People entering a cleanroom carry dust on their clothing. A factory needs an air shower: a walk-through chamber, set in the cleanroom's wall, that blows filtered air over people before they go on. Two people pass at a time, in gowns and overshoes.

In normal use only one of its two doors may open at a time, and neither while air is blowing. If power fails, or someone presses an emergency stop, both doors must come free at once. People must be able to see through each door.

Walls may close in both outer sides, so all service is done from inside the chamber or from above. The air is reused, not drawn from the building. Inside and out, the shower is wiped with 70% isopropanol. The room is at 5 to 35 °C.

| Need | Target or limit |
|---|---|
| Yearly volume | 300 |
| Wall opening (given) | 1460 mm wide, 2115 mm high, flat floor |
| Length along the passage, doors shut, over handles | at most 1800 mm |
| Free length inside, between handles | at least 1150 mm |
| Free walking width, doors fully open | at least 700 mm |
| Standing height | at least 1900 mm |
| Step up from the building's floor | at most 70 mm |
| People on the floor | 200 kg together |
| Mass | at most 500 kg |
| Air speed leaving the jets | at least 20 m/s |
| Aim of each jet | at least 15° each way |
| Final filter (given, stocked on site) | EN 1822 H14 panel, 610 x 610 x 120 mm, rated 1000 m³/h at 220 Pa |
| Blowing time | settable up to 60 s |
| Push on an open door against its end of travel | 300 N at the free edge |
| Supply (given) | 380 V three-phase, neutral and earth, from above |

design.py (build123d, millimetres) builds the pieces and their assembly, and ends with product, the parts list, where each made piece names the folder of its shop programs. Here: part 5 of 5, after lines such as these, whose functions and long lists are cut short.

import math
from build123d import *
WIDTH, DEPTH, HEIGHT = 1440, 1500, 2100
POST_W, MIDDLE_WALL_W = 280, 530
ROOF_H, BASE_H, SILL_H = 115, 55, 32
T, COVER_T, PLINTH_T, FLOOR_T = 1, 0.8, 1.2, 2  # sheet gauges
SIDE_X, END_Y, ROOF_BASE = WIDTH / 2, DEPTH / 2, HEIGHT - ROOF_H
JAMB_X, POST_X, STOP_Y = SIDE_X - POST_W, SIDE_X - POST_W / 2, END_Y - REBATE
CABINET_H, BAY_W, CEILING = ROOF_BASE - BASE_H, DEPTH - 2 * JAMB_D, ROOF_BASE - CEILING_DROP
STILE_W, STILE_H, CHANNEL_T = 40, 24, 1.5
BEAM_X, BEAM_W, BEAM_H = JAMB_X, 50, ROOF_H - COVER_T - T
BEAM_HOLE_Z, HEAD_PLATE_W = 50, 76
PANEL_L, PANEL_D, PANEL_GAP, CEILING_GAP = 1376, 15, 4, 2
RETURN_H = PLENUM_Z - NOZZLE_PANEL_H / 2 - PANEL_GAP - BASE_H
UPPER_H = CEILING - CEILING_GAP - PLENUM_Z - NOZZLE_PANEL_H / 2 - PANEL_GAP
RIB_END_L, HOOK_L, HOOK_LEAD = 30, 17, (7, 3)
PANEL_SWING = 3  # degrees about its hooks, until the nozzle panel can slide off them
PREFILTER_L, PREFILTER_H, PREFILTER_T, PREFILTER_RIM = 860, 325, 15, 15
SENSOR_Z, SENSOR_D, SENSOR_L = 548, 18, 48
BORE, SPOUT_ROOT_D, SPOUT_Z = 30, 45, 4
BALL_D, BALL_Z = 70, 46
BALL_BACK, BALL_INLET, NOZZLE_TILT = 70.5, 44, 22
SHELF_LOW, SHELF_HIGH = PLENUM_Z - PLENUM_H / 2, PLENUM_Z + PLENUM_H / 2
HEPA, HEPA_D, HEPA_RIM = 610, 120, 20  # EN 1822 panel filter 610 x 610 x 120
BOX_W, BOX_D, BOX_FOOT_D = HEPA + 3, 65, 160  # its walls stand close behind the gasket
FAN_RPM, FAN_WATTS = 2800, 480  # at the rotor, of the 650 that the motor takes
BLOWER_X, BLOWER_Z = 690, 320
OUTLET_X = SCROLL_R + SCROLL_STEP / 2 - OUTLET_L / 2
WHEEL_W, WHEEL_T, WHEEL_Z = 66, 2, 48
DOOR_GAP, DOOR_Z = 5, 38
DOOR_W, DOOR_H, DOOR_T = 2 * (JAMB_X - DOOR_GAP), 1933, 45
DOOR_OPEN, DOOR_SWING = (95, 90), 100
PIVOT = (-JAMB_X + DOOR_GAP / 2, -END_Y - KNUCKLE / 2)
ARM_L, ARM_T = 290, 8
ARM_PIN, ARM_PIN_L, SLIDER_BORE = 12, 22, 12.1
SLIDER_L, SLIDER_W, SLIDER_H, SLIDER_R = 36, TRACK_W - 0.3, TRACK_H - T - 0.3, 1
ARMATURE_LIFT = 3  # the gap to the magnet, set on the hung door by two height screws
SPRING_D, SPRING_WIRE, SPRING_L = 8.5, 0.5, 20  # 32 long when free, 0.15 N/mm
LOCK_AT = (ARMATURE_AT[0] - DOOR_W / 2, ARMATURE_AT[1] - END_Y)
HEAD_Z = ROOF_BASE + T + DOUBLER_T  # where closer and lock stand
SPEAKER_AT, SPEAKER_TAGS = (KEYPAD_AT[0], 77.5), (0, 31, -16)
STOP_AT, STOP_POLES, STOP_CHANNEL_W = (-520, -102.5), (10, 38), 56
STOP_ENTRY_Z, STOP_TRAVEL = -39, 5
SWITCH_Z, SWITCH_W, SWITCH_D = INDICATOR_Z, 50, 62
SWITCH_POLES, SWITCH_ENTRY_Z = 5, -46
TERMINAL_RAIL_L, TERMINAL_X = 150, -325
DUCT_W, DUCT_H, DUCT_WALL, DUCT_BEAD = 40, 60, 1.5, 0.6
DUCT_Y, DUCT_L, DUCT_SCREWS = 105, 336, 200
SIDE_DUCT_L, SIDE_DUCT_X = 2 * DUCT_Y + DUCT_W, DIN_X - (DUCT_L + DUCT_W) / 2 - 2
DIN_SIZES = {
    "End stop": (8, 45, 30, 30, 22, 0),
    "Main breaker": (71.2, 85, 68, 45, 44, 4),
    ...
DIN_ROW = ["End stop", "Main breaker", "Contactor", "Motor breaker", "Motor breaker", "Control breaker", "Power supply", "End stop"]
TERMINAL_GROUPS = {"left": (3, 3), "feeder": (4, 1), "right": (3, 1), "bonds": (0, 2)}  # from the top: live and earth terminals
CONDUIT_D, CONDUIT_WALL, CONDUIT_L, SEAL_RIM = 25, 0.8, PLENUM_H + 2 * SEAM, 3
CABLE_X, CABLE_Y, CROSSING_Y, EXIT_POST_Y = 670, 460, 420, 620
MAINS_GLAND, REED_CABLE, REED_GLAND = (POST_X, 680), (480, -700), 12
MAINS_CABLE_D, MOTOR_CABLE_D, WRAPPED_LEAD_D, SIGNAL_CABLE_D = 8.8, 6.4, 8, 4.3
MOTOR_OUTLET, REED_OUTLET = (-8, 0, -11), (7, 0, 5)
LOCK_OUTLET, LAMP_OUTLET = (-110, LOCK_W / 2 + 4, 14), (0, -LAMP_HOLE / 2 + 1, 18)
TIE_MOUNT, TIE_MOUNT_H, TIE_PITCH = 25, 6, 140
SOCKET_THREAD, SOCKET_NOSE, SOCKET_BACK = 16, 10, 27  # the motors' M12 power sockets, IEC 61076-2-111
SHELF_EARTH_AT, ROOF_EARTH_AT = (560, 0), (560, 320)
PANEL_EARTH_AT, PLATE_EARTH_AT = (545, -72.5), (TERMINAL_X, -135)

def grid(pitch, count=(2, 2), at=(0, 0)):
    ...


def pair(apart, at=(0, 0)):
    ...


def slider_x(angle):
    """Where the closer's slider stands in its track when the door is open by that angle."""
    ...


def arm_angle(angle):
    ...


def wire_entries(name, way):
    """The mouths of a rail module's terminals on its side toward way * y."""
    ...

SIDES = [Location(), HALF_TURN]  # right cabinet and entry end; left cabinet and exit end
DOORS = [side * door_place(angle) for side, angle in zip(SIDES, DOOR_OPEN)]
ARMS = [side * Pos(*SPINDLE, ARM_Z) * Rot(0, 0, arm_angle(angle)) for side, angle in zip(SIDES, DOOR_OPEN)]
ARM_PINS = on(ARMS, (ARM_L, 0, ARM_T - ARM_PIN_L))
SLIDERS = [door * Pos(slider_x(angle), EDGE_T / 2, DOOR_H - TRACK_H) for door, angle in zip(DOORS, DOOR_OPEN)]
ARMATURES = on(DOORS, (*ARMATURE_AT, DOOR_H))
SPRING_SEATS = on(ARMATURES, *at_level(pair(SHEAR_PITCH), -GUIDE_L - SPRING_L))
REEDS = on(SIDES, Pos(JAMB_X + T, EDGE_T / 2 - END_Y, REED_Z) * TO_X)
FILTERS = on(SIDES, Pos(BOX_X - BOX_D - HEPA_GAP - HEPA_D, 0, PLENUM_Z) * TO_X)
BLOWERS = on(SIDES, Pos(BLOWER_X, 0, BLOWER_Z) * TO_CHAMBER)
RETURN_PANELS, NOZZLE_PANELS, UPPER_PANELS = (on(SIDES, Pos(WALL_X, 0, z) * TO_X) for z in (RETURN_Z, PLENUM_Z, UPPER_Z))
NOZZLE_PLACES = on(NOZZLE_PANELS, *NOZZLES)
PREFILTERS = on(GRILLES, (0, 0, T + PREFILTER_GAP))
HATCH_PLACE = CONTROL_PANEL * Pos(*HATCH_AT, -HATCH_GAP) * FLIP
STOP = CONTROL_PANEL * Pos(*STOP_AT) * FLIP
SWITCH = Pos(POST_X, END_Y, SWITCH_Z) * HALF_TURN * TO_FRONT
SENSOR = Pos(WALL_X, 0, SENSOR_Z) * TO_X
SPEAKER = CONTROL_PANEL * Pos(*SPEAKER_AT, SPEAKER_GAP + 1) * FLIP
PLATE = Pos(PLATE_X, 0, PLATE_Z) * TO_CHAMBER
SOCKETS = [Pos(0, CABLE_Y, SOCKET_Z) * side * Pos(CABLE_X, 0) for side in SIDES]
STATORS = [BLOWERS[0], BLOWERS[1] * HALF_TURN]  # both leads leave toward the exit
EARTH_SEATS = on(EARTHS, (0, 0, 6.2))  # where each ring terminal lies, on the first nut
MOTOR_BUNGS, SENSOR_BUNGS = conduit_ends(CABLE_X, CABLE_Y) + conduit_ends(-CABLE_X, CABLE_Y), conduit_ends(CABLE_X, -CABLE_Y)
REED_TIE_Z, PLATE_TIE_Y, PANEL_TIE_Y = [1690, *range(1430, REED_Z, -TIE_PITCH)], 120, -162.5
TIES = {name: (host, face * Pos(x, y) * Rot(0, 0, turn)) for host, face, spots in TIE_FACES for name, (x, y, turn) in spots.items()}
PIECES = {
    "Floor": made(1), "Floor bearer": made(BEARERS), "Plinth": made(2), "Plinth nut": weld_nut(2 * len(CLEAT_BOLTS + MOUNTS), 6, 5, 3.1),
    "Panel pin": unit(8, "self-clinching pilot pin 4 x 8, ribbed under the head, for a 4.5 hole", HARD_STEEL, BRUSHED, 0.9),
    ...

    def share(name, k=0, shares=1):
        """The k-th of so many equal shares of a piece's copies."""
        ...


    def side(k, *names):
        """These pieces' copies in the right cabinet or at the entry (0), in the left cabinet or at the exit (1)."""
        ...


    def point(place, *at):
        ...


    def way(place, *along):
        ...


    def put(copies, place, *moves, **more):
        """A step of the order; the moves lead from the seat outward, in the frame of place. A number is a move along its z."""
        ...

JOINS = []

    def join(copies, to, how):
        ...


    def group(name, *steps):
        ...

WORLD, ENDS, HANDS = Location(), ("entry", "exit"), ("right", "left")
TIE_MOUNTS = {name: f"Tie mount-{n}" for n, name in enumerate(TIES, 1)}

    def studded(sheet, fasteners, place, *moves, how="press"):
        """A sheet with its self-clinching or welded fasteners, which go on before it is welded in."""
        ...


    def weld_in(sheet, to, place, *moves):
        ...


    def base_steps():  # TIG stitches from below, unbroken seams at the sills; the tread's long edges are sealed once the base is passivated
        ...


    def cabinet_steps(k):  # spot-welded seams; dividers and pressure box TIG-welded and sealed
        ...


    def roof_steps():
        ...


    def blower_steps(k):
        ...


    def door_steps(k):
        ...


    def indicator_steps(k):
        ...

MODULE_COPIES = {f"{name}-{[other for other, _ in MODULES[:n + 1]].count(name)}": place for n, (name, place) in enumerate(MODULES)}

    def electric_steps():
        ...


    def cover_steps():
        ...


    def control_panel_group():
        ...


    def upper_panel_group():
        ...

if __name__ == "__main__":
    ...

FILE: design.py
    def wall_steps(k):
        """Filters and panels go in from the chamber. The nozzle panel is stood on the divider, hooked in and swung shut; the others are set on their pins and tilted shut."""
        here, out = NOZZLE_PANELS[k], [-400, (-2400, 0, 0)]
        panel, grille, upper = f"Nozzle panel-{k + 1}", ("Sensor return panel-1", "Return panel-1")[k], ("@control panel", "@upper panel")[k]
        ribs, lips, rails = side(k, "Panel rib"), side(k, "Panel side lip"), side(k, "Prefilter rail")
        for name, lip in zip(("Rib end", "Rib hook"), lips):
            for plate, rib in zip(side(k, name), ribs):
                join(plate, [rib, lip], "weld")
        return [
            *[studded(rail, share("Prefilter stud", 2 * k + n, 4), here, -40) for n, rail in enumerate(rails)],
            group(f"return panel {k + 1}", put(grille, here, 50), *[weld_in(rail, grille, here, 30) for rail in rails], put(join(side(k, "Prefilter end rail"), grille, "weld"), here, 30),
                  put(side(k, "Prefilter frame", "Prefilter media") + join(side(k, "Prefilter gasket"), side(k, "Prefilter frame"), "glue"), here, 50),
                  put(side(k, "Prefilter keeper"), here, 50), put(side(k, "Prefilter wing nut"), here, 50),
                  *([put("Presence sensor-1", here, -60), put("Sensor nut-1", here, 60)] if k == 0 else [])),
            put(f"@return panel {k + 1}", here, (0, 15, 0), *out, turn={"at": point(RETURN_PANELS[k], 0, -RETURN_H / 2), "axis": way(here, 1, 0, 0), "angle": -4}),
            put(upper, here, (0, -25, 0), *out, turn={"at": point(UPPER_PANELS[k], 0, UPPER_H / 2), "axis": way(here, 1, 0, 0), "angle": 4}),
            put(side(k, "Panel screw"), here, *out), put(side(k, "Upper panel screw"), here, (0, -40, 0), *out),
            put(side(k, "HEPA filter frame", "HEPA filter media", "HEPA filter gasket"), here, *out),
            *[put(side(k, name), here, *out) for name in ("Filter sleeve", "Filter clamp", "Filter clamp washer", "Filter clamp screw")],
            group(f"nozzle panel {k + 1}", put(panel, here, 50), put(join(ribs + side(k, "Panel edge lip"), panel, "weld"), here, 80), put(side(k, "Rib end", "Rib hook"), here, 80),
                  put(join(lips, panel, "weld"), here, 15, (0, 1200, 0)), put(join(side(k, "Panel ear"), panel, "weld"), here, (-30, 0, 0)),
                  *[put([f"{name}-{9 * k + n + 1}" for name in ("Nozzle dish", "Nozzle ball", "Friction ring")], here, -100) for n in range(9)], put(side(k, "Nozzle nut"), here, 100),
                  put(join(side(k, "Panel gasket"), side(k, "Panel edge lip") + lips, "glue"), here, 100)),
            put(f"@nozzle panel {k + 1}", here, (-HOOK_L, 0, 0), *out, turn={"at": point(here, BAY_W / 2, 0, PANEL_D + T + STILE_H), "axis": way(here, 0, 1, 0), "angle": -PANEL_SWING}),
            put(side(k, "Ear screw"), here, *out)]

    def hatch_steps():
        out = [400, (-2400, 0, 0)]
        return [group("hatch", put("Service hatch-1", HATCH_PLACE, 30), put(join("Hatch gasket-1", "Service hatch-1", "glue"), HATCH_PLACE, -30)),
                put("@hatch", HATCH_PLACE, *out), put(share("Hatch screw"), HATCH_PLACE, *out)]

    ORDER = [*base_steps(), *cabinet_steps(0), *cabinet_steps(1), *roof_steps(), *blower_steps(0), *blower_steps(1), *door_steps(0), *door_steps(1),
             *indicator_steps(0), *indicator_steps(1), *electric_steps(), *cover_steps(), control_panel_group(), upper_panel_group(), *wall_steps(0), *wall_steps(1), *hatch_steps()]

    BODIES, JOINTS, STOPS, LOOPS, SPRINGS, DRIVES = {"frame": ["Floor-1"]}, [], [], [], [], []
    for k, (end, hand) in enumerate(zip(ENDS, HANDS)):
        door, arm, slider, lock, fan = f"{end} door", f"{end} closer arm", f"{end} closer slider", f"{end} armature", f"{hand} fan"
        shut, wide = -DOOR_OPEN[k], DOOR_SWING - DOOR_OPEN[k]
        BODIES[door] = side(k, "Door outer pan", "Door inner pan", "Door hinge stile", "Door latch stile", "Door core", "Window liner", "Glazing gasket", "Window pane", "Door seal",
                            "Inner handle", "Outer handle", "Handle spacer", "Handle screw", "Hinge door leaf", "Closer track", "Track end", "Track buffer", "Armature case", "Armature nut",
                            "Armature spring", "Armature screw", "Edge plate", "Sensor magnet", "Edge plate nut", "Edge plate screw") + share("Hinge backing", 2 + k, 4) + share("Hinge screw", 2 + k, 4)
        BODIES[arm] = side(k, "Closer arm", "Closer spindle", "Arm washer", "Arm screw", "Arm pin")
        BODIES[slider] = side(k, "Closer slider")
        BODIES[lock] = side(k, "Lock armature", "Height screw")
        BODIES[fan] = side(k, "Fan motor rotor", "Impeller disc", "Impeller vane", "Impeller shroud", "Impeller lock washer", "Impeller screw")
        JOINTS += [
            # A door stands open only while it is held: its closer shuts it from every angle, and brakes it beyond 70 degrees
            {"name": door, "type": "hinge", "on": "frame", "moves": door, "at": point(SIDES[k], *PIVOT, DOOR_Z + DOOR_H / 2), "axis": [0, 0, -1], "range": [shut, wide], "holds_by": "hand", "posed": True},
            {"name": arm, "type": "hinge", "on": "frame", "moves": arm, "at": point(ARMS[k]), "axis": [0, 0, 1],
             "range": [round(arm_angle(angle) - arm_angle(DOOR_OPEN[k]), 3) for angle in (DOOR_SWING, 0)]},
            {"name": slider, "type": "slide", "on": door, "moves": slider, "at": point(SLIDERS[k], 0, 0, SLIDER_H / 2), "axis": way(DOORS[k], 1, 0, 0),
             "range": [round(slider_x(angle) - slider_x(DOOR_OPEN[k]), 3) for angle in (DOOR_SWING, 0)]},
            {"name": lock, "type": "slide", "on": door, "moves": lock, "at": point(ARMATURES[k]), "axis": [0, 0, 1], "range": [0, ARMATURE_LIFT], "after": {door: shut}},
            {"name": fan, "type": "hinge", "on": "frame", "moves": fan, "at": point(BLOWERS[k], 0, 0, WHEEL_Z), "axis": way(BLOWERS[k], 0, 0, 1)}]
        STOPS += [{"joint": door, "at": shut, "between": [*side(k, "Door seal"), "Ceiling-1"]}, {"joint": door, "at": wide, "between": side(k, "Closer slider", "Track buffer")},
                  {"joint": lock, "at": 0, "between": side(k, "Height screw", "Armature case")[1:]}, {"joint": lock, "at": ARMATURE_LIFT, "between": side(k, "Lock armature", "Magnetic lock")}]
        LOOPS.append({"between": [slider, arm], "at": point(ARM_PINS[k], 0, 0, (ARM_PIN_L - ARM_T) / 2), "axis": [0, 0, 1]})
        SPRINGS += [{"copy": copy, "from": [lock, point(seat)], "to": [door, point(seat, 0, 0, SPRING_L)]} for copy, seat in zip(side(k, "Armature spring"), SPRING_SEATS[2 * k:])]
        DRIVES.append({"joint": fan, "by": side(k, "Fan motor stator", "Fan motor rotor"), "rated": round(FAN_WATTS / (FAN_RPM * math.pi / 30), 2), "peak": 3.8, "speed": FAN_RPM * 6, "brake": False})
    for n, place in enumerate(NOZZLE_PLACES, 1):
        BODIES[f"nozzle {n}"] = [f"Nozzle ball-{n}"]
        JOINTS.append({"name": f"nozzle {n}", "type": "ball", "on": "frame", "moves": f"nozzle {n}", "at": point(place, 0, 0, BALL_Z), "axis": way(place, 0, 0, -1),
                       "range": [-NOZZLE_TILT, NOZZLE_TILT], "holds_by": [f"Friction ring-{n}", f"Nozzle ball-{n}"]})
    BODIES["stop button"] = ["Emergency stop head-1"]
    JOINTS.append({"name": "stop button", "type": "slide", "on": "frame", "moves": "stop button", "at": point(STOP), "axis": way(STOP, 0, 0, -1), "range": [0, STOP_TRAVEL],
                   "holds_by": ["Emergency stop body-1", "Emergency stop head-1"]})
    BODIES["isolator"] = ["Isolator knob-1"]
    JOINTS.append({"name": "isolator", "type": "hinge", "on": "frame", "moves": "isolator", "at": point(SWITCH), "axis": way(SWITCH, 0, 0, 1), "range": [0, 90],
                   "holds_by": ["Isolator plate-1", "Isolator knob-1"]})

    def aim(angle):
        return {f"nozzle {n + 1}.tilt": angle for n in range(len(NOZZLE_PLACES))}

    # ------------------------------------------------------------ Wiring

    def poles(copy, place, spots, out, by="ferrule"):
        """Wire ends at these spots of a unit, numbered from 1."""
        middle = [sum(values) / len(spots) for values in zip(*spots)]
        return {"on": copy, "by": by, "at": point(place, *middle), "out": way(place, *out), "pins": {str(n): point(place, *spot) for n, spot in enumerate(spots, 1)}}

    def module(copy, up):
        return poles(copy, MODULE_COPIES[copy], wire_entries(copy.rpartition("-")[0], up), (0, up, 0))

    def terminals(name, inward):
        """A group of the terminal row, from the field side (-1) or from the duct (1)."""
        counts = [sum(count) for count in TERMINAL_GROUPS.values()]
        k = list(TERMINAL_GROUPS).index(name)
        copy = list(MODULE_COPIES)[len(DIN_ROW) + 1 + sum(counts[:k]) + counts[k] // 2]
        (_, y, z), = wire_entries("Terminal", inward)
        return poles(copy, MODULE_COPIES[copy], [((n - counts[k] // 2) * DIN_SIZES["Terminal"][0], y, z) for n in range(counts[k])], (0, inward, 0))

    def outlet(copy, place, at, out, by="lead", **more):
        return {"on": copy, "by": by, "at": point(place, *at), "out": way(place, *out), **more}

    def earth(n, out):
        return {"on": [*share("Earth stud"), "Earth bolt-1"][n - 1], "by": "ring M6", "at": point(EARTH_SEATS[n - 1]), "out": out, "row": way(EARTH_SEATS[n - 1], 0, 0, 1)}

    def socket(ref, board="Controller board-1", **more):
        return {"board": board, "ref": ref, **more}

    def tied(d, *names, **more):
        """Cable ties round a bundle of that diameter, on these mounts."""
        return {name: {"tie": TIE_MOUNTS[name], "at": point(TIES[name][1], 0, 0, TIE_MOUNT_H + d / 2), "along": way(TIES[name][1], 1, 0, 0), **more} for name in names}

    def row(first, *others):
        """A run along a row of ties."""
        return [first, *[item for name in others for item in (TIE_PITCH + 1, name)]]

    def wrapped(*via):
        """A span that crosses a cut edge."""
        return {"via": list(via), "cover": "spiral"}

    def gripped(copy, place, z=0, **more):
        return {"by": copy, "at": point(place, 0, 0, z), "along": way(place, 0, 0, 1), **more}

    def fork(place, at, along):
        return {"at": point(place, *at), "along": way(place, *along)}

    def cable(kind, start, end, nets, colours, amps, first=1):
        """Its cores go from pin first of the start, and from pin 1 of the end, onward."""
        return {"kind": kind, "from": start, "to": end,
                "cores": [[net, str(first + n), str(1 + n), colour, 0 if net == "PE" else amps] for n, (net, colour) in enumerate(zip(nets, colours))]}

    PHASES, EARTH_WIRE = ["brown", "black", "grey"], "1.5 mm2 green-yellow"
    FIVE_CORES, FOUR_CORES, MOTOR_AMPS, CONTROL_AMPS = [*PHASES, "blue", "green-yellow"], [*PHASES, "green-yellow"], 1.3, 0.4
    MAINS_AMPS, KEYED = 2 * MOTOR_AMPS + CONTROL_AMPS, {"keyed": "coding pins", "fitted_in_place": True}
    SWITCHED, MAINS_IN, WIRED = ["L1", "L2", "L3", "N", "PE"], ["L1 in", "L2 in", "L3 in", "N in", "PE"], "Isolator screw-1"
    PANEL_ON, ROOF_Z = "Upper panel screw-1", ROOF_BASE + T + BEAM_HOLE_Z

    def isolator(up):
        return poles("Isolator-1", SWITCH, [(x, up * SWITCH_W / 2, SWITCH_ENTRY_Z - T) for x, _ in grid((SWITCH_W / SWITCH_POLES, 0), (SWITCH_POLES, 1))], (0, up, 0))

    def mains_harnesses():
        return [
            {"name": "Supply", "after": WIRED,
             "ends": {"site": {"by": "open", "at": [*MAINS_GLAND, HEIGHT + 50], "out": [0, 0, -1]}, "line": isolator(1)},
             "holds": {"gland": gripped("Cable gland-1", Pos(*MAINS_GLAND, HEIGHT), 15, after="@inlet cover")},
             "runs": [["site", 35, "gland", 305, [*MAINS_GLAND, ROOF_BASE], "line"]],
             "cables": [cable("5x1.5 cable", "site", "line", MAINS_IN, FIVE_CORES, MAINS_AMPS)]},
            {"name": "Feeder", "after": WIRED, "ends": {"load": isolator(-1), "row": terminals("feeder", -1)}, "holds": tied(MAINS_CABLE_D, "feeder in"),
             "runs": [["load", 350, [POST_X + 30, 640, SWITCH_Z - 110], "feeder in", 115, "row"]],
             "cables": [cable("5x1.5 cable", "load", "row", SWITCHED, FIVE_CORES, MAINS_AMPS)]}]

    def switchgear_harness():
        """Single wires in the ducts. Q1 is the main breaker, K1 the contactor, Q2 and Q3 the motor breakers, Q4 the control breaker, G1 the power supply."""
        units = {"Q1": "Main breaker-1", "K1": "Contactor-1", "Q2": "Motor breaker-1", "Q3": "Motor breaker-2", "Q4": "Control breaker-1", "G1": "Power supply-1"}
        ends = {f"{name} {level}": module(copy, up) for name, copy in units.items() for level, up in (("top", 1), ("foot", -1))}
        ends |= {name: terminals(name, 1) for name in ("left", "feeder", "right")}
        holds = {}
        for name, end in ends.items():
            x, y, _ = point(PLATE.inverse(), *end["at"])
            holds[f"at {name}"] = fork(PLATE, (SIDE_DUCT_X, y, DUCT_H / 2), (0, 1, 0)) if name in TERMINAL_GROUPS else fork(PLATE, (x, math.copysign(DUCT_Y, y), DUCT_H / 2), (1, 0, 0))
        *trunk, last = [*[f"{name} top" for name in reversed(units)], "left", "feeder", "right", *[f"{name} foot" for name in units]]
        ducts = ["Upper duct-1"] * 5 + ["Side duct-1"] * 4 + ["Lower duct-1"] * 4
        corners = {"Q1 top": [point(PLATE, SIDE_DUCT_X + 5, DUCT_Y - 5, DUCT_H / 2)], "right": [point(PLATE, SIDE_DUCT_X + 5, 5 - DUCT_Y, DUCT_H / 2)]}
        runs = [{"via": [f"at {a}", 0, *corners.get(a, []), f"at {b}"], "in": duct} for a, b, duct in zip(trunk, trunk[1:], ducts)]
        runs += [{"via": [f"at {name}", 0, name], "dressed": True} for name in trunk]
        runs += [{"via": [f"at {trunk[-1]}", 0, holds.pop(f"at {last}")["at"], last], "dressed": True}]
        runs += [{"via": ["at G1 top", 130, point(PLATE, 125, DUCT_Y - 5, 25), "controller in", 62, "controller"], "cover": "spiral"},
                 {"via": ["at right", 0, point(PLATE, SIDE_DUCT_X - 35, -48, 25), point(PLATE, TERMINAL_X + 40, PLATE_EARTH_AT[1] + 10, 10), "plate"], "dressed": True}]
        wires = [[f"{net}{n}", f"{a}.{n}", f"{b}.{n}", f"1.5 mm2 {colour}", amps] for n, colour in enumerate(PHASES, 1) for net, a, b, amps in (
            ("L", "feeder", "Q1 foot", MAINS_AMPS), ("1L", "Q1 top", "K1 top", MAINS_AMPS), ("2L", "K1 foot", "Q2 top", 2 * MOTOR_AMPS), ("2L", "Q2 top", "Q3 top", MOTOR_AMPS),
            ("1M", "Q2 foot", "right", MOTOR_AMPS), ("2M", "Q3 foot", "left", MOTOR_AMPS))]  # the terminals of contactor and motor breakers take two wires
        wires += [["N", "feeder.4", "Q1 foot.4", "1.5 mm2 blue", CONTROL_AMPS], ["1N", "Q1 top.4", "G1 foot.2", "1.5 mm2 blue", CONTROL_AMPS],
                  ["1L1", "K1 top.1", "Q4 top.1", "1.5 mm2 brown", CONTROL_AMPS], ["3L1", "Q4 foot.1", "G1 foot.3", "1.5 mm2 brown", CONTROL_AMPS],
                  ["PE", "right.4", "G1 foot.1", EARTH_WIRE, 0], ["PE", "feeder.5", "plate.1", EARTH_WIRE, 0],
                  ["VIN", "G1 top.1", "controller.3", "0.75 mm2 red 600 V", 1.4], ["GND", "G1 top.3", "controller.4", "0.75 mm2 white 600 V", 1.4],
                  ["FAN", "controller.1", "K1 top.5", "0.75 mm2 violet 600 V", 0.2], ["GND", "controller.2", "K1 foot.5", "0.75 mm2 white 600 V", 0.2]]
        wires += [[net, a, b, "0.5 mm2 orange 600 V", 0.005] for net, a, b in (  # through both motor breakers' auxiliary contacts
            ("+24V", "controller.5", "Q2 top.4"), ("Q2_OK", "Q2 foot.4", "Q3 foot.4"), ("FANS_OK", "Q3 top.4", "controller.6"))]
        return {"name": "Switchgear", "after": "Board screw-5", "ends": {**ends, "controller": socket("J1"), "plate": earth(5, [0, -1, 0])}, "holds": holds | tied(9.6, "controller in"), "runs": runs, "wires": wires}

    def motor_harnesses():
        """Each motor's own lead ends in a plug in the suction bay, so that a blower comes out alone."""
        def feed(k):
            return outlet(f"Power socket-{k + 1}", SOCKETS[k], (0, 0, SOCKET_BACK), (0, 0, 1), "mould")

        def cores(k, start, end):
            return [cable("4x0.75 cable", start, end, [*[f"{k + 1}M{n}" for n in (1, 2, 3)], "PE"], FOUR_CORES, MOTOR_AMPS)]

        def conduit(k):
            return {name: gripped(f"Motor cable grommet-{2 * k + n + 1}", MOTOR_BUNGS[2 * k + n]) for n, name in enumerate(("top", "foot"))}

        down, crossing = ["top", CONDUIT_L + 1, "foot", 64, "socket"], [name for name in TIES if name.startswith("crossing")]
        return [
            {"name": "Right motor", "after": WIRED, "ends": {"row": terminals("right", -1), "socket": feed(0)}, "holds": {**tied(MOTOR_CABLE_D, "right out"), **conduit(0)},
             "runs": [["row", 165, "right out", 77, *down]], "cables": cores(0, "row", "socket")},
            {"name": "Left motor", "after": WIRED,
             "ends": {"row": terminals("left", -1), "socket": feed(1), "roof": earth(4, [0, 1, 0]), "cabinet": earth(2, [0, 1, 0])},
             "holds": {**tied(9.2, "left out"), **tied(8.5, *crossing, "left bay"), **tied(3, "shelf 2"), **conduit(1),
                       "fork": fork(WORLD, (ROOF_EARTH_AT[0], CROSSING_Y, ROOF_Z), (1, 0, 0))},
             "runs": [["row", 130, "left out", 255, [CABLE_X, CROSSING_Y, ROOF_BASE], [CABLE_X - 20, CROSSING_Y, ROOF_Z - 8], "fork", 303, [BEAM_X, CROSSING_Y, ROOF_Z], *row(*crossing),
                       673, [-BEAM_X, CROSSING_Y, ROOF_Z], [45 - CABLE_X, CROSSING_Y, ROOF_Z], [-CABLE_X, CROSSING_Y, ROOF_BASE], "left bay", 220, *down],
                      ["fork", 105, "roof"], ["left bay", 455, "shelf 2", 135, "cabinet"]],
             "cables": cores(1, "row", "socket"), "wires": [["PE", "row.5", "roof.1", EARTH_WIRE, 0], ["PE", "row.6", "cabinet.1", EARTH_WIRE, 0]]},
            *[{"name": f"Motor lead {k + 1}", "after": TIE_MOUNTS[f"scroll {k + 1}"],
               "ends": {"motor": outlet(f"Fan motor stator-{k + 1}", STATORS[k], MOTOR_OUTLET, (-1, 0, 0)),
                        "plug": outlet(f"Power socket-{k + 1}", SOCKETS[k], (0, 0, -SOCKET_NOSE), (0, 0, -1), "M12 power 4", row=[0, 1, 0], after=WIRED)},
               "holds": {**tied(WRAPPED_LEAD_D, f"scroll {k + 1}"), **tied(WRAPPED_LEAD_D, f"plug {k + 1}", after=WIRED)},
               "runs": [["motor", 130, f"scroll {k + 1}"],
                        wrapped(f"scroll {k + 1}", 290, [(1 - 2 * k) * (BLOWER_X + 5), MIDDLE_WALL_W / 2, BLOWER_Z], f"plug {k + 1}"), [f"plug {k + 1}", 130, "plug"]],
               "cables": cores(k, "motor", "plug")} for k in (0, 1)],
            {"name": "Earth bonds", "after": WIRED, "ends": {"row": terminals("bonds", -1), "cabinet": earth(1, [0, 1, 0]), "panel": {**earth(3, [0, 0, -1]), "after": PANEL_ON}},
             "holds": {**tied(5.1, "bonds out"), **tied(3, "shelf 1")},
             "runs": [["row", 110, "bonds out", 345, "shelf 1", 135, "cabinet"], ["bonds out", 400, [620, 410, 1580], [500, 510, 1600], "panel"]],
             "wires": [["PE", "row.1", "cabinet.1", EARTH_WIRE, 0], ["PE", "row.2", "panel.1", EARTH_WIRE, 0]]}]

    def reed_plug(k, up, mate):
        return {"by": "JST SM 2", "at": point(SIDES[k], JAMB_X + 12, REED_CABLE[1], REED_TIE_Z[0] + 55), "out": [0, 0, up], "row": [0, 1, 0], "mates": f"{mate}.plug", "fitted_in_place": True}

    def reed_harness(k, mate):
        """The switch's own lead, up the jamb and out of the plenum through a gland."""
        top, *plenum = (f"jamb {k + 1}{n}" for n in "aedcb")
        return {"name": f"Reed lead {k + 1}", "after": WIRED, "ends": {"reed": outlet(f"Reed switch-{k + 1}", REEDS[k], REED_OUTLET, (1, 0, 0)), "plug": reed_plug(k, -1, mate)},
                "holds": {**tied(SIGNAL_CABLE_D, top, *plenum), "gland": gripped(f"Divider gland-{k + 1}", SIDES[k] * Pos(*REED_CABLE, SHELF_HIGH), 10)},
                "runs": [["reed", 111, *row(*plenum), 142, "gland", 140, top, 45, "plug"]], "cables": [cable("2x0.25 cable", "reed", "plug", ["+24V", f"DOOR{k + 1}"], ["brown", "white"], 0.005)]}

    def post_harness(k, ref, ties, *lead_in):
        """From the controller to the indicator and the reed switch of one door."""
        post = f"post {k + 1}"
        return {"name": ("Entry post", "Roof")[k], "after": WIRED,
                "ends": {"post": socket(ref, **KEYED), "indicator": socket("J1", f"Indicator board-{k + 1}"), "plug": reed_plug(k, 1, f"Reed lead {k + 1}")}, "holds": tied(7.2, *ties, post),
                "runs": [*lead_in, [post, 325, point(SIDES[k], POST_X, -670, 1800), "plug"], [post, 210, "indicator"]],
                "cables": [cable("3x0.25 cable", "post", "indicator", ["+24V", f"RED{k + 1}>RED", f"GREEN{k + 1}>GREEN"], ["brown", "white", "green"], 0.04),
                           cable("2x0.25 cable", "post", "plug", ["+24V", f"DOOR{k + 1}"], ["brown", "white"], 0.005, first=4)]}

    def roof_harness():
        """The exit post's cables, joined through the roof by those of both locks and the lamp."""
        harness = post_harness(1, "J3", ["roof 6", "roof 7"], ["roof 2", 263, "roof 3", 263, "roof 4"], wrapped("roof 4", 445, [120, CROSSING_Y, ROOF_BASE + 40], "roof 5"),
                               [*row("roof 5", "roof 6", "roof 7"), 575, [-BEAM_X, EXIT_POST_Y, ROOF_Z], [45 - CABLE_X, EXIT_POST_Y, ROOF_Z], [-CABLE_X, EXIT_POST_Y, ROOF_BASE], "post 2"])
        harness["ends"] |= {"relays": socket("J2", fitted_in_place=True), "lamp": outlet("Lamp body-1", Pos(0, 0, CEILING), LAMP_OUTLET, (0, -1, 0)),
                            **{f"lock {k}": outlet(f"Magnetic lock-{k}", end * Pos(*LOCK_AT, HEAD_Z), LOCK_OUTLET, (0, 1, 0)) for k, end in enumerate(SIDES, 1)}}
        harness["holds"] |= {**tied(14.3, "roof out", "roof 1"), **tied(12.8, "roof 2"), **tied(9.4, "roof 3", "roof 4", "roof 5"), **tied(SIGNAL_CABLE_D, "entry lock")}
        trunk = ["roof out", 605, [CABLE_X, -CROSSING_Y, ROOF_BASE], [CABLE_X - 45, -CROSSING_Y, ROOF_Z], [BEAM_X, -CROSSING_Y, ROOF_Z], "roof 1", 235, "roof 2"]
        harness["runs"] += [["post", 105, "roof out"], ["relays", 165, "roof out"], {"via": trunk, "cover": "spiral"}, ["roof 1", 230, "entry lock", 135, "lock 1"], ["roof 2", 260, "lamp"], ["roof 5", 185, "lock 2"]]
        harness["cables"] += [*[cable("3x0.25 cable", "relays", f"lock {k}", [f"LOCK{k}", "GND", f"BOND{k}"], ["red", "black", "white"], 0.25, 3 * k - 2) for k in (1, 2)],
                              cable("2x0.5 cable", "relays", "lamp", ["LAMP", "GND"], ["red", "black"], 0.4, 7)]
        return harness

    def panel_harnesses():
        """The sensor's has a loop of slack, so that its panel can be tilted out and unplugged. The control panel's is plugged in through the hatch."""
        def stop(up):
            return poles("Emergency stop contacts-1", STOP, [(x, up * STOP_POLES[1] / 2, STOP_ENTRY_Z) for x, _ in pair(STOP_POLES[0])], (0, up, 0))

        link = {"+3V3": "red", "GND": "black", "DATA": "white", "CLOCK": "yellow", "LATCH": "orange", "KEYS": "violet"}
        return [
            {"name": "Sensor", "after": WIRED,
             "ends": {"controller": socket("J5", fitted_in_place=True), "sensor": outlet("Presence sensor-1", SENSOR, (0, 0, SENSOR_L), (0, 0, 1), "M12 4", row=[0, 0, 1], exit=[0, -1, 0])},
             "holds": {**tied(SIGNAL_CABLE_D, "sensor plug", "sensor out", "sensor turn", "sensor bay"), **{name: gripped(f"Signal cable grommet-{n + 1}", SENSOR_BUNGS[n]) for n, name in enumerate(("top", "foot"))}},
             "runs": [["controller", 75, "sensor plug", 125, "sensor out", 80, "top", CONDUIT_L + 1, "foot", 105, "sensor turn", 120, "sensor bay", 525, [520, -260, 560], [500, -180, 420], [500, -90, 520], "sensor"]],
             "cables": [{"kind": "3x0.25 cable", "from": "controller", "to": "sensor",  # IEC 60947-5-2: pin 1 plus, 3 minus, 4 output
                         "cores": [["+24V", "1", "1", "brown", 0.03], ["GND", "2", "3", "blue", 0.03], ["PRESENCE", "3", "4", "black", 0.005]]}]},
            {"name": "Control panel", "after": "Emergency stop contacts-1",
             "ends": {"run": socket("J6", after=PANEL_ON), "link": socket("J7", after=PANEL_ON), "voice": socket("J8", after=PANEL_ON),
                      "keypad": socket("J1", "Keypad board-1"), "stop in": stop(1), "stop out": stop(-1),
                      "speaker": poles("Speaker-1", SPEAKER, [(x, *SPEAKER_TAGS[1:]) for x, _ in pair(10)], (0, 1, 0), "solder")},
             "holds": {**tied(6.5, "panel out", after=PANEL_ON), **tied(6.5, "panel 1"), **tied(4.2, "panel 2"),
                       "fork": fork(PLATE, (200, -97, 14), (1, 0.6, 0))},
             "runs": [["run", 43, "fork"], ["link", 95, "fork"], ["voice", 120, "fork"], {"via": ["fork", 48, "panel out", 465, [630, -110, 1590], [510, -170, 1590], [450, -290, 1620], "panel 1"], "cover": "braid"},
                      ["panel 1", 275, [455, -450, 1700], "speaker"], ["panel 1", 115, [465, -405, 1660], "keypad"], ["panel 1", 102, "panel 2"],
                      wrapped("panel 2", 85, "stop in"), ["panel 2", 155, [490, -510, 1700], "stop out"]],
             "wires": [*[[net, f"link.{n}", f"keypad.{n}", f"AWG24 {colour}", 0.07] for n, (net, colour) in enumerate(link.items(), 1)],
                       ["SPK_P", "voice.1", "speaker.1", "AWG24 brown", 0.4], ["SPK_N", "voice.2", "speaker.2", "AWG24 grey", 0.4],
                       ["+24V", "run.1", "stop in.1", "0.5 mm2 red", 0.2], ["RUN_FAN", "run.2", "stop out.1", "0.5 mm2 violet", 0.2],
                       ["+24V", "run.3", "stop in.2", "0.5 mm2 red", 0.5], ["RUN_LOCK", "run.4", "stop out.2", "0.5 mm2 orange", 0.5]]}]

    HARNESSES = [*mains_harnesses(), switchgear_harness(), *motor_harnesses(), post_harness(0, "J4", ["entry out"], ["post", 115, "entry out"], wrapped("entry out", 160, "post 1")), roof_harness(),
                 reed_harness(0, "Entry post"), reed_harness(1, "Roof"), *panel_harnesses()]

    # Supplies
    #   Mains: 3 x 380 V, N, PE, 50 Hz, 3 A; 5 x 1.5 through the roof gland to the isolator (Supply), on to the terminal row (Feeder) and the 10 A main breaker
    #   Control: 220 V from L1 and N through the 6 A breaker to the power supply; 24 V, 1.4 A of its 2.5 A, to the controller and its 2 A fuse (Switchgear)
    # Consumers
    #   Fan motors: 380 V, 1.3 A each; contactor, then a motor breaker each; 4 x 0.75 down a conduit (Right motor, Left motor, Motor leads)
    #   Contactor coil: 24 V, 0.2 A; a relay of the controller, fed through the stop button's first contact (Switchgear)
    #   Magnetic locks: 24 V, 0.25 A each; a relay each, fed through the stop button's second contact; each bond contact returns its feed to an input; 3 x 0.25 (Roof)
    #   Motor breakers' auxiliary contacts: 24 V, in series to an input (Switchgear)
    #   Lamp: 24 V, 0.4 A; a relay that the stop button leaves on; 2 x 0.5 (Roof)
    #   Indicators: 24 V, 15 mA a colour; two driver outputs each; 3 x 0.25 (Entry post, Roof)
    #   Reed switches: 24 V inputs; 2 x 0.25 up the latch jambs and through the divider glands (Reed leads, Entry post, Roof)
    #   Presence sensor: 24 V, 30 mA; an input; 3 x 0.25 down a conduit of its own (Sensor)
    #   Keypad board 3.3 V, speaker and stop button: single wires in a braid (Control panel)
    #   Earth: 1.5 from an earth terminal each to a bolt on the mounting plate and to welded studs on roof, both cabinets and control panel (Switchgear, Left motor, Earth bonds)
    product = {
        "name": "Stainless steel cleanroom air shower",
        "yearly": 300,
        "pieces": {name: piece if "bought" in piece else {"folder": name.lower().replace(" ", "_"), **piece} for name, (_, piece) in PIECES.items()},
        "bodies": BODIES, "joins": JOINS, "joints": JOINTS, "stops": STOPS, "loops": LOOPS, "springs": SPRINGS, "drives": DRIVES,
        "bends": [[seal, "Floor-1"] for seal in share("Door seal")],  # head stop and jambs press it in as the sill does
        "tools": [{"on": "Floor-1", "at": [0, 0, BASE_H], "payload_kg": 200}],
        "carries": [{"on": ["Floor-1"], "newtons": 2000}],
        "order": ORDER, "harnesses": HARNESSES,
        "show": [{"light": True, "seconds": 0.2}, {"move": {"exit door": -DOOR_OPEN[1]}, "seconds": 0.8}, {"move": {"exit armature": ARMATURE_LIFT, **aim(20)}, "seconds": 0.5}, {"move": aim(-10), "seconds": 0.5},
                 {"move": {"entry door": -DOOR_OPEN[0]}, "seconds": 1.2}, {"move": {"entry armature": ARMATURE_LIFT}, "seconds": 0.15},
                 {"move": {"right fan": 1800, "left fan": 1800}, "seconds": 1.7, "steady": True},
                 {"move": {"exit armature": 0}, "seconds": 0.15}, {"move": {"exit door": 0}, "seconds": 1.2}],
        "spec": {"grams": 360000,
                 "size": [None, WIDTH, None], "volts": 380, "watts": 1400, "rpm": FAN_RPM, "range_c": [5, 35], "bar": 0.006,
                 "loads": [{"joint": f"{end} door", "newtons": 300} for end in ENDS],  # a person's push at the free edge, as EN 1192 class 3
                 "wetted": [copy for name in ("Nozzle panel", "Pressure box front", "Pressure box back") for copy in share(name)], "meets": ["air", "isopropanol"],
                 "mates": [["DIN rail-1", "DIN rail"], *[[seat, "HEPA panel 610 x 610"] for seat in share("Pressure box front")]],
                 "flows": [{"of": "air", "bar": bar, "in": start, "out": end} for k in (0, 1) for bar, start, end in (
                     (0.006, point(PREFILTERS[k], 0, 0, 3 * PREFILTER_T), point(FILTERS[k], -OUTLET_X, -HEPA / 3, HEPA_D + BOX_D / 2)),
                     (0.004, point(FILTERS[k], 100, 100, -10), point(NOZZLE_PANELS[k], 0, 0, 2 * SPOUT_Z)))]},
    }
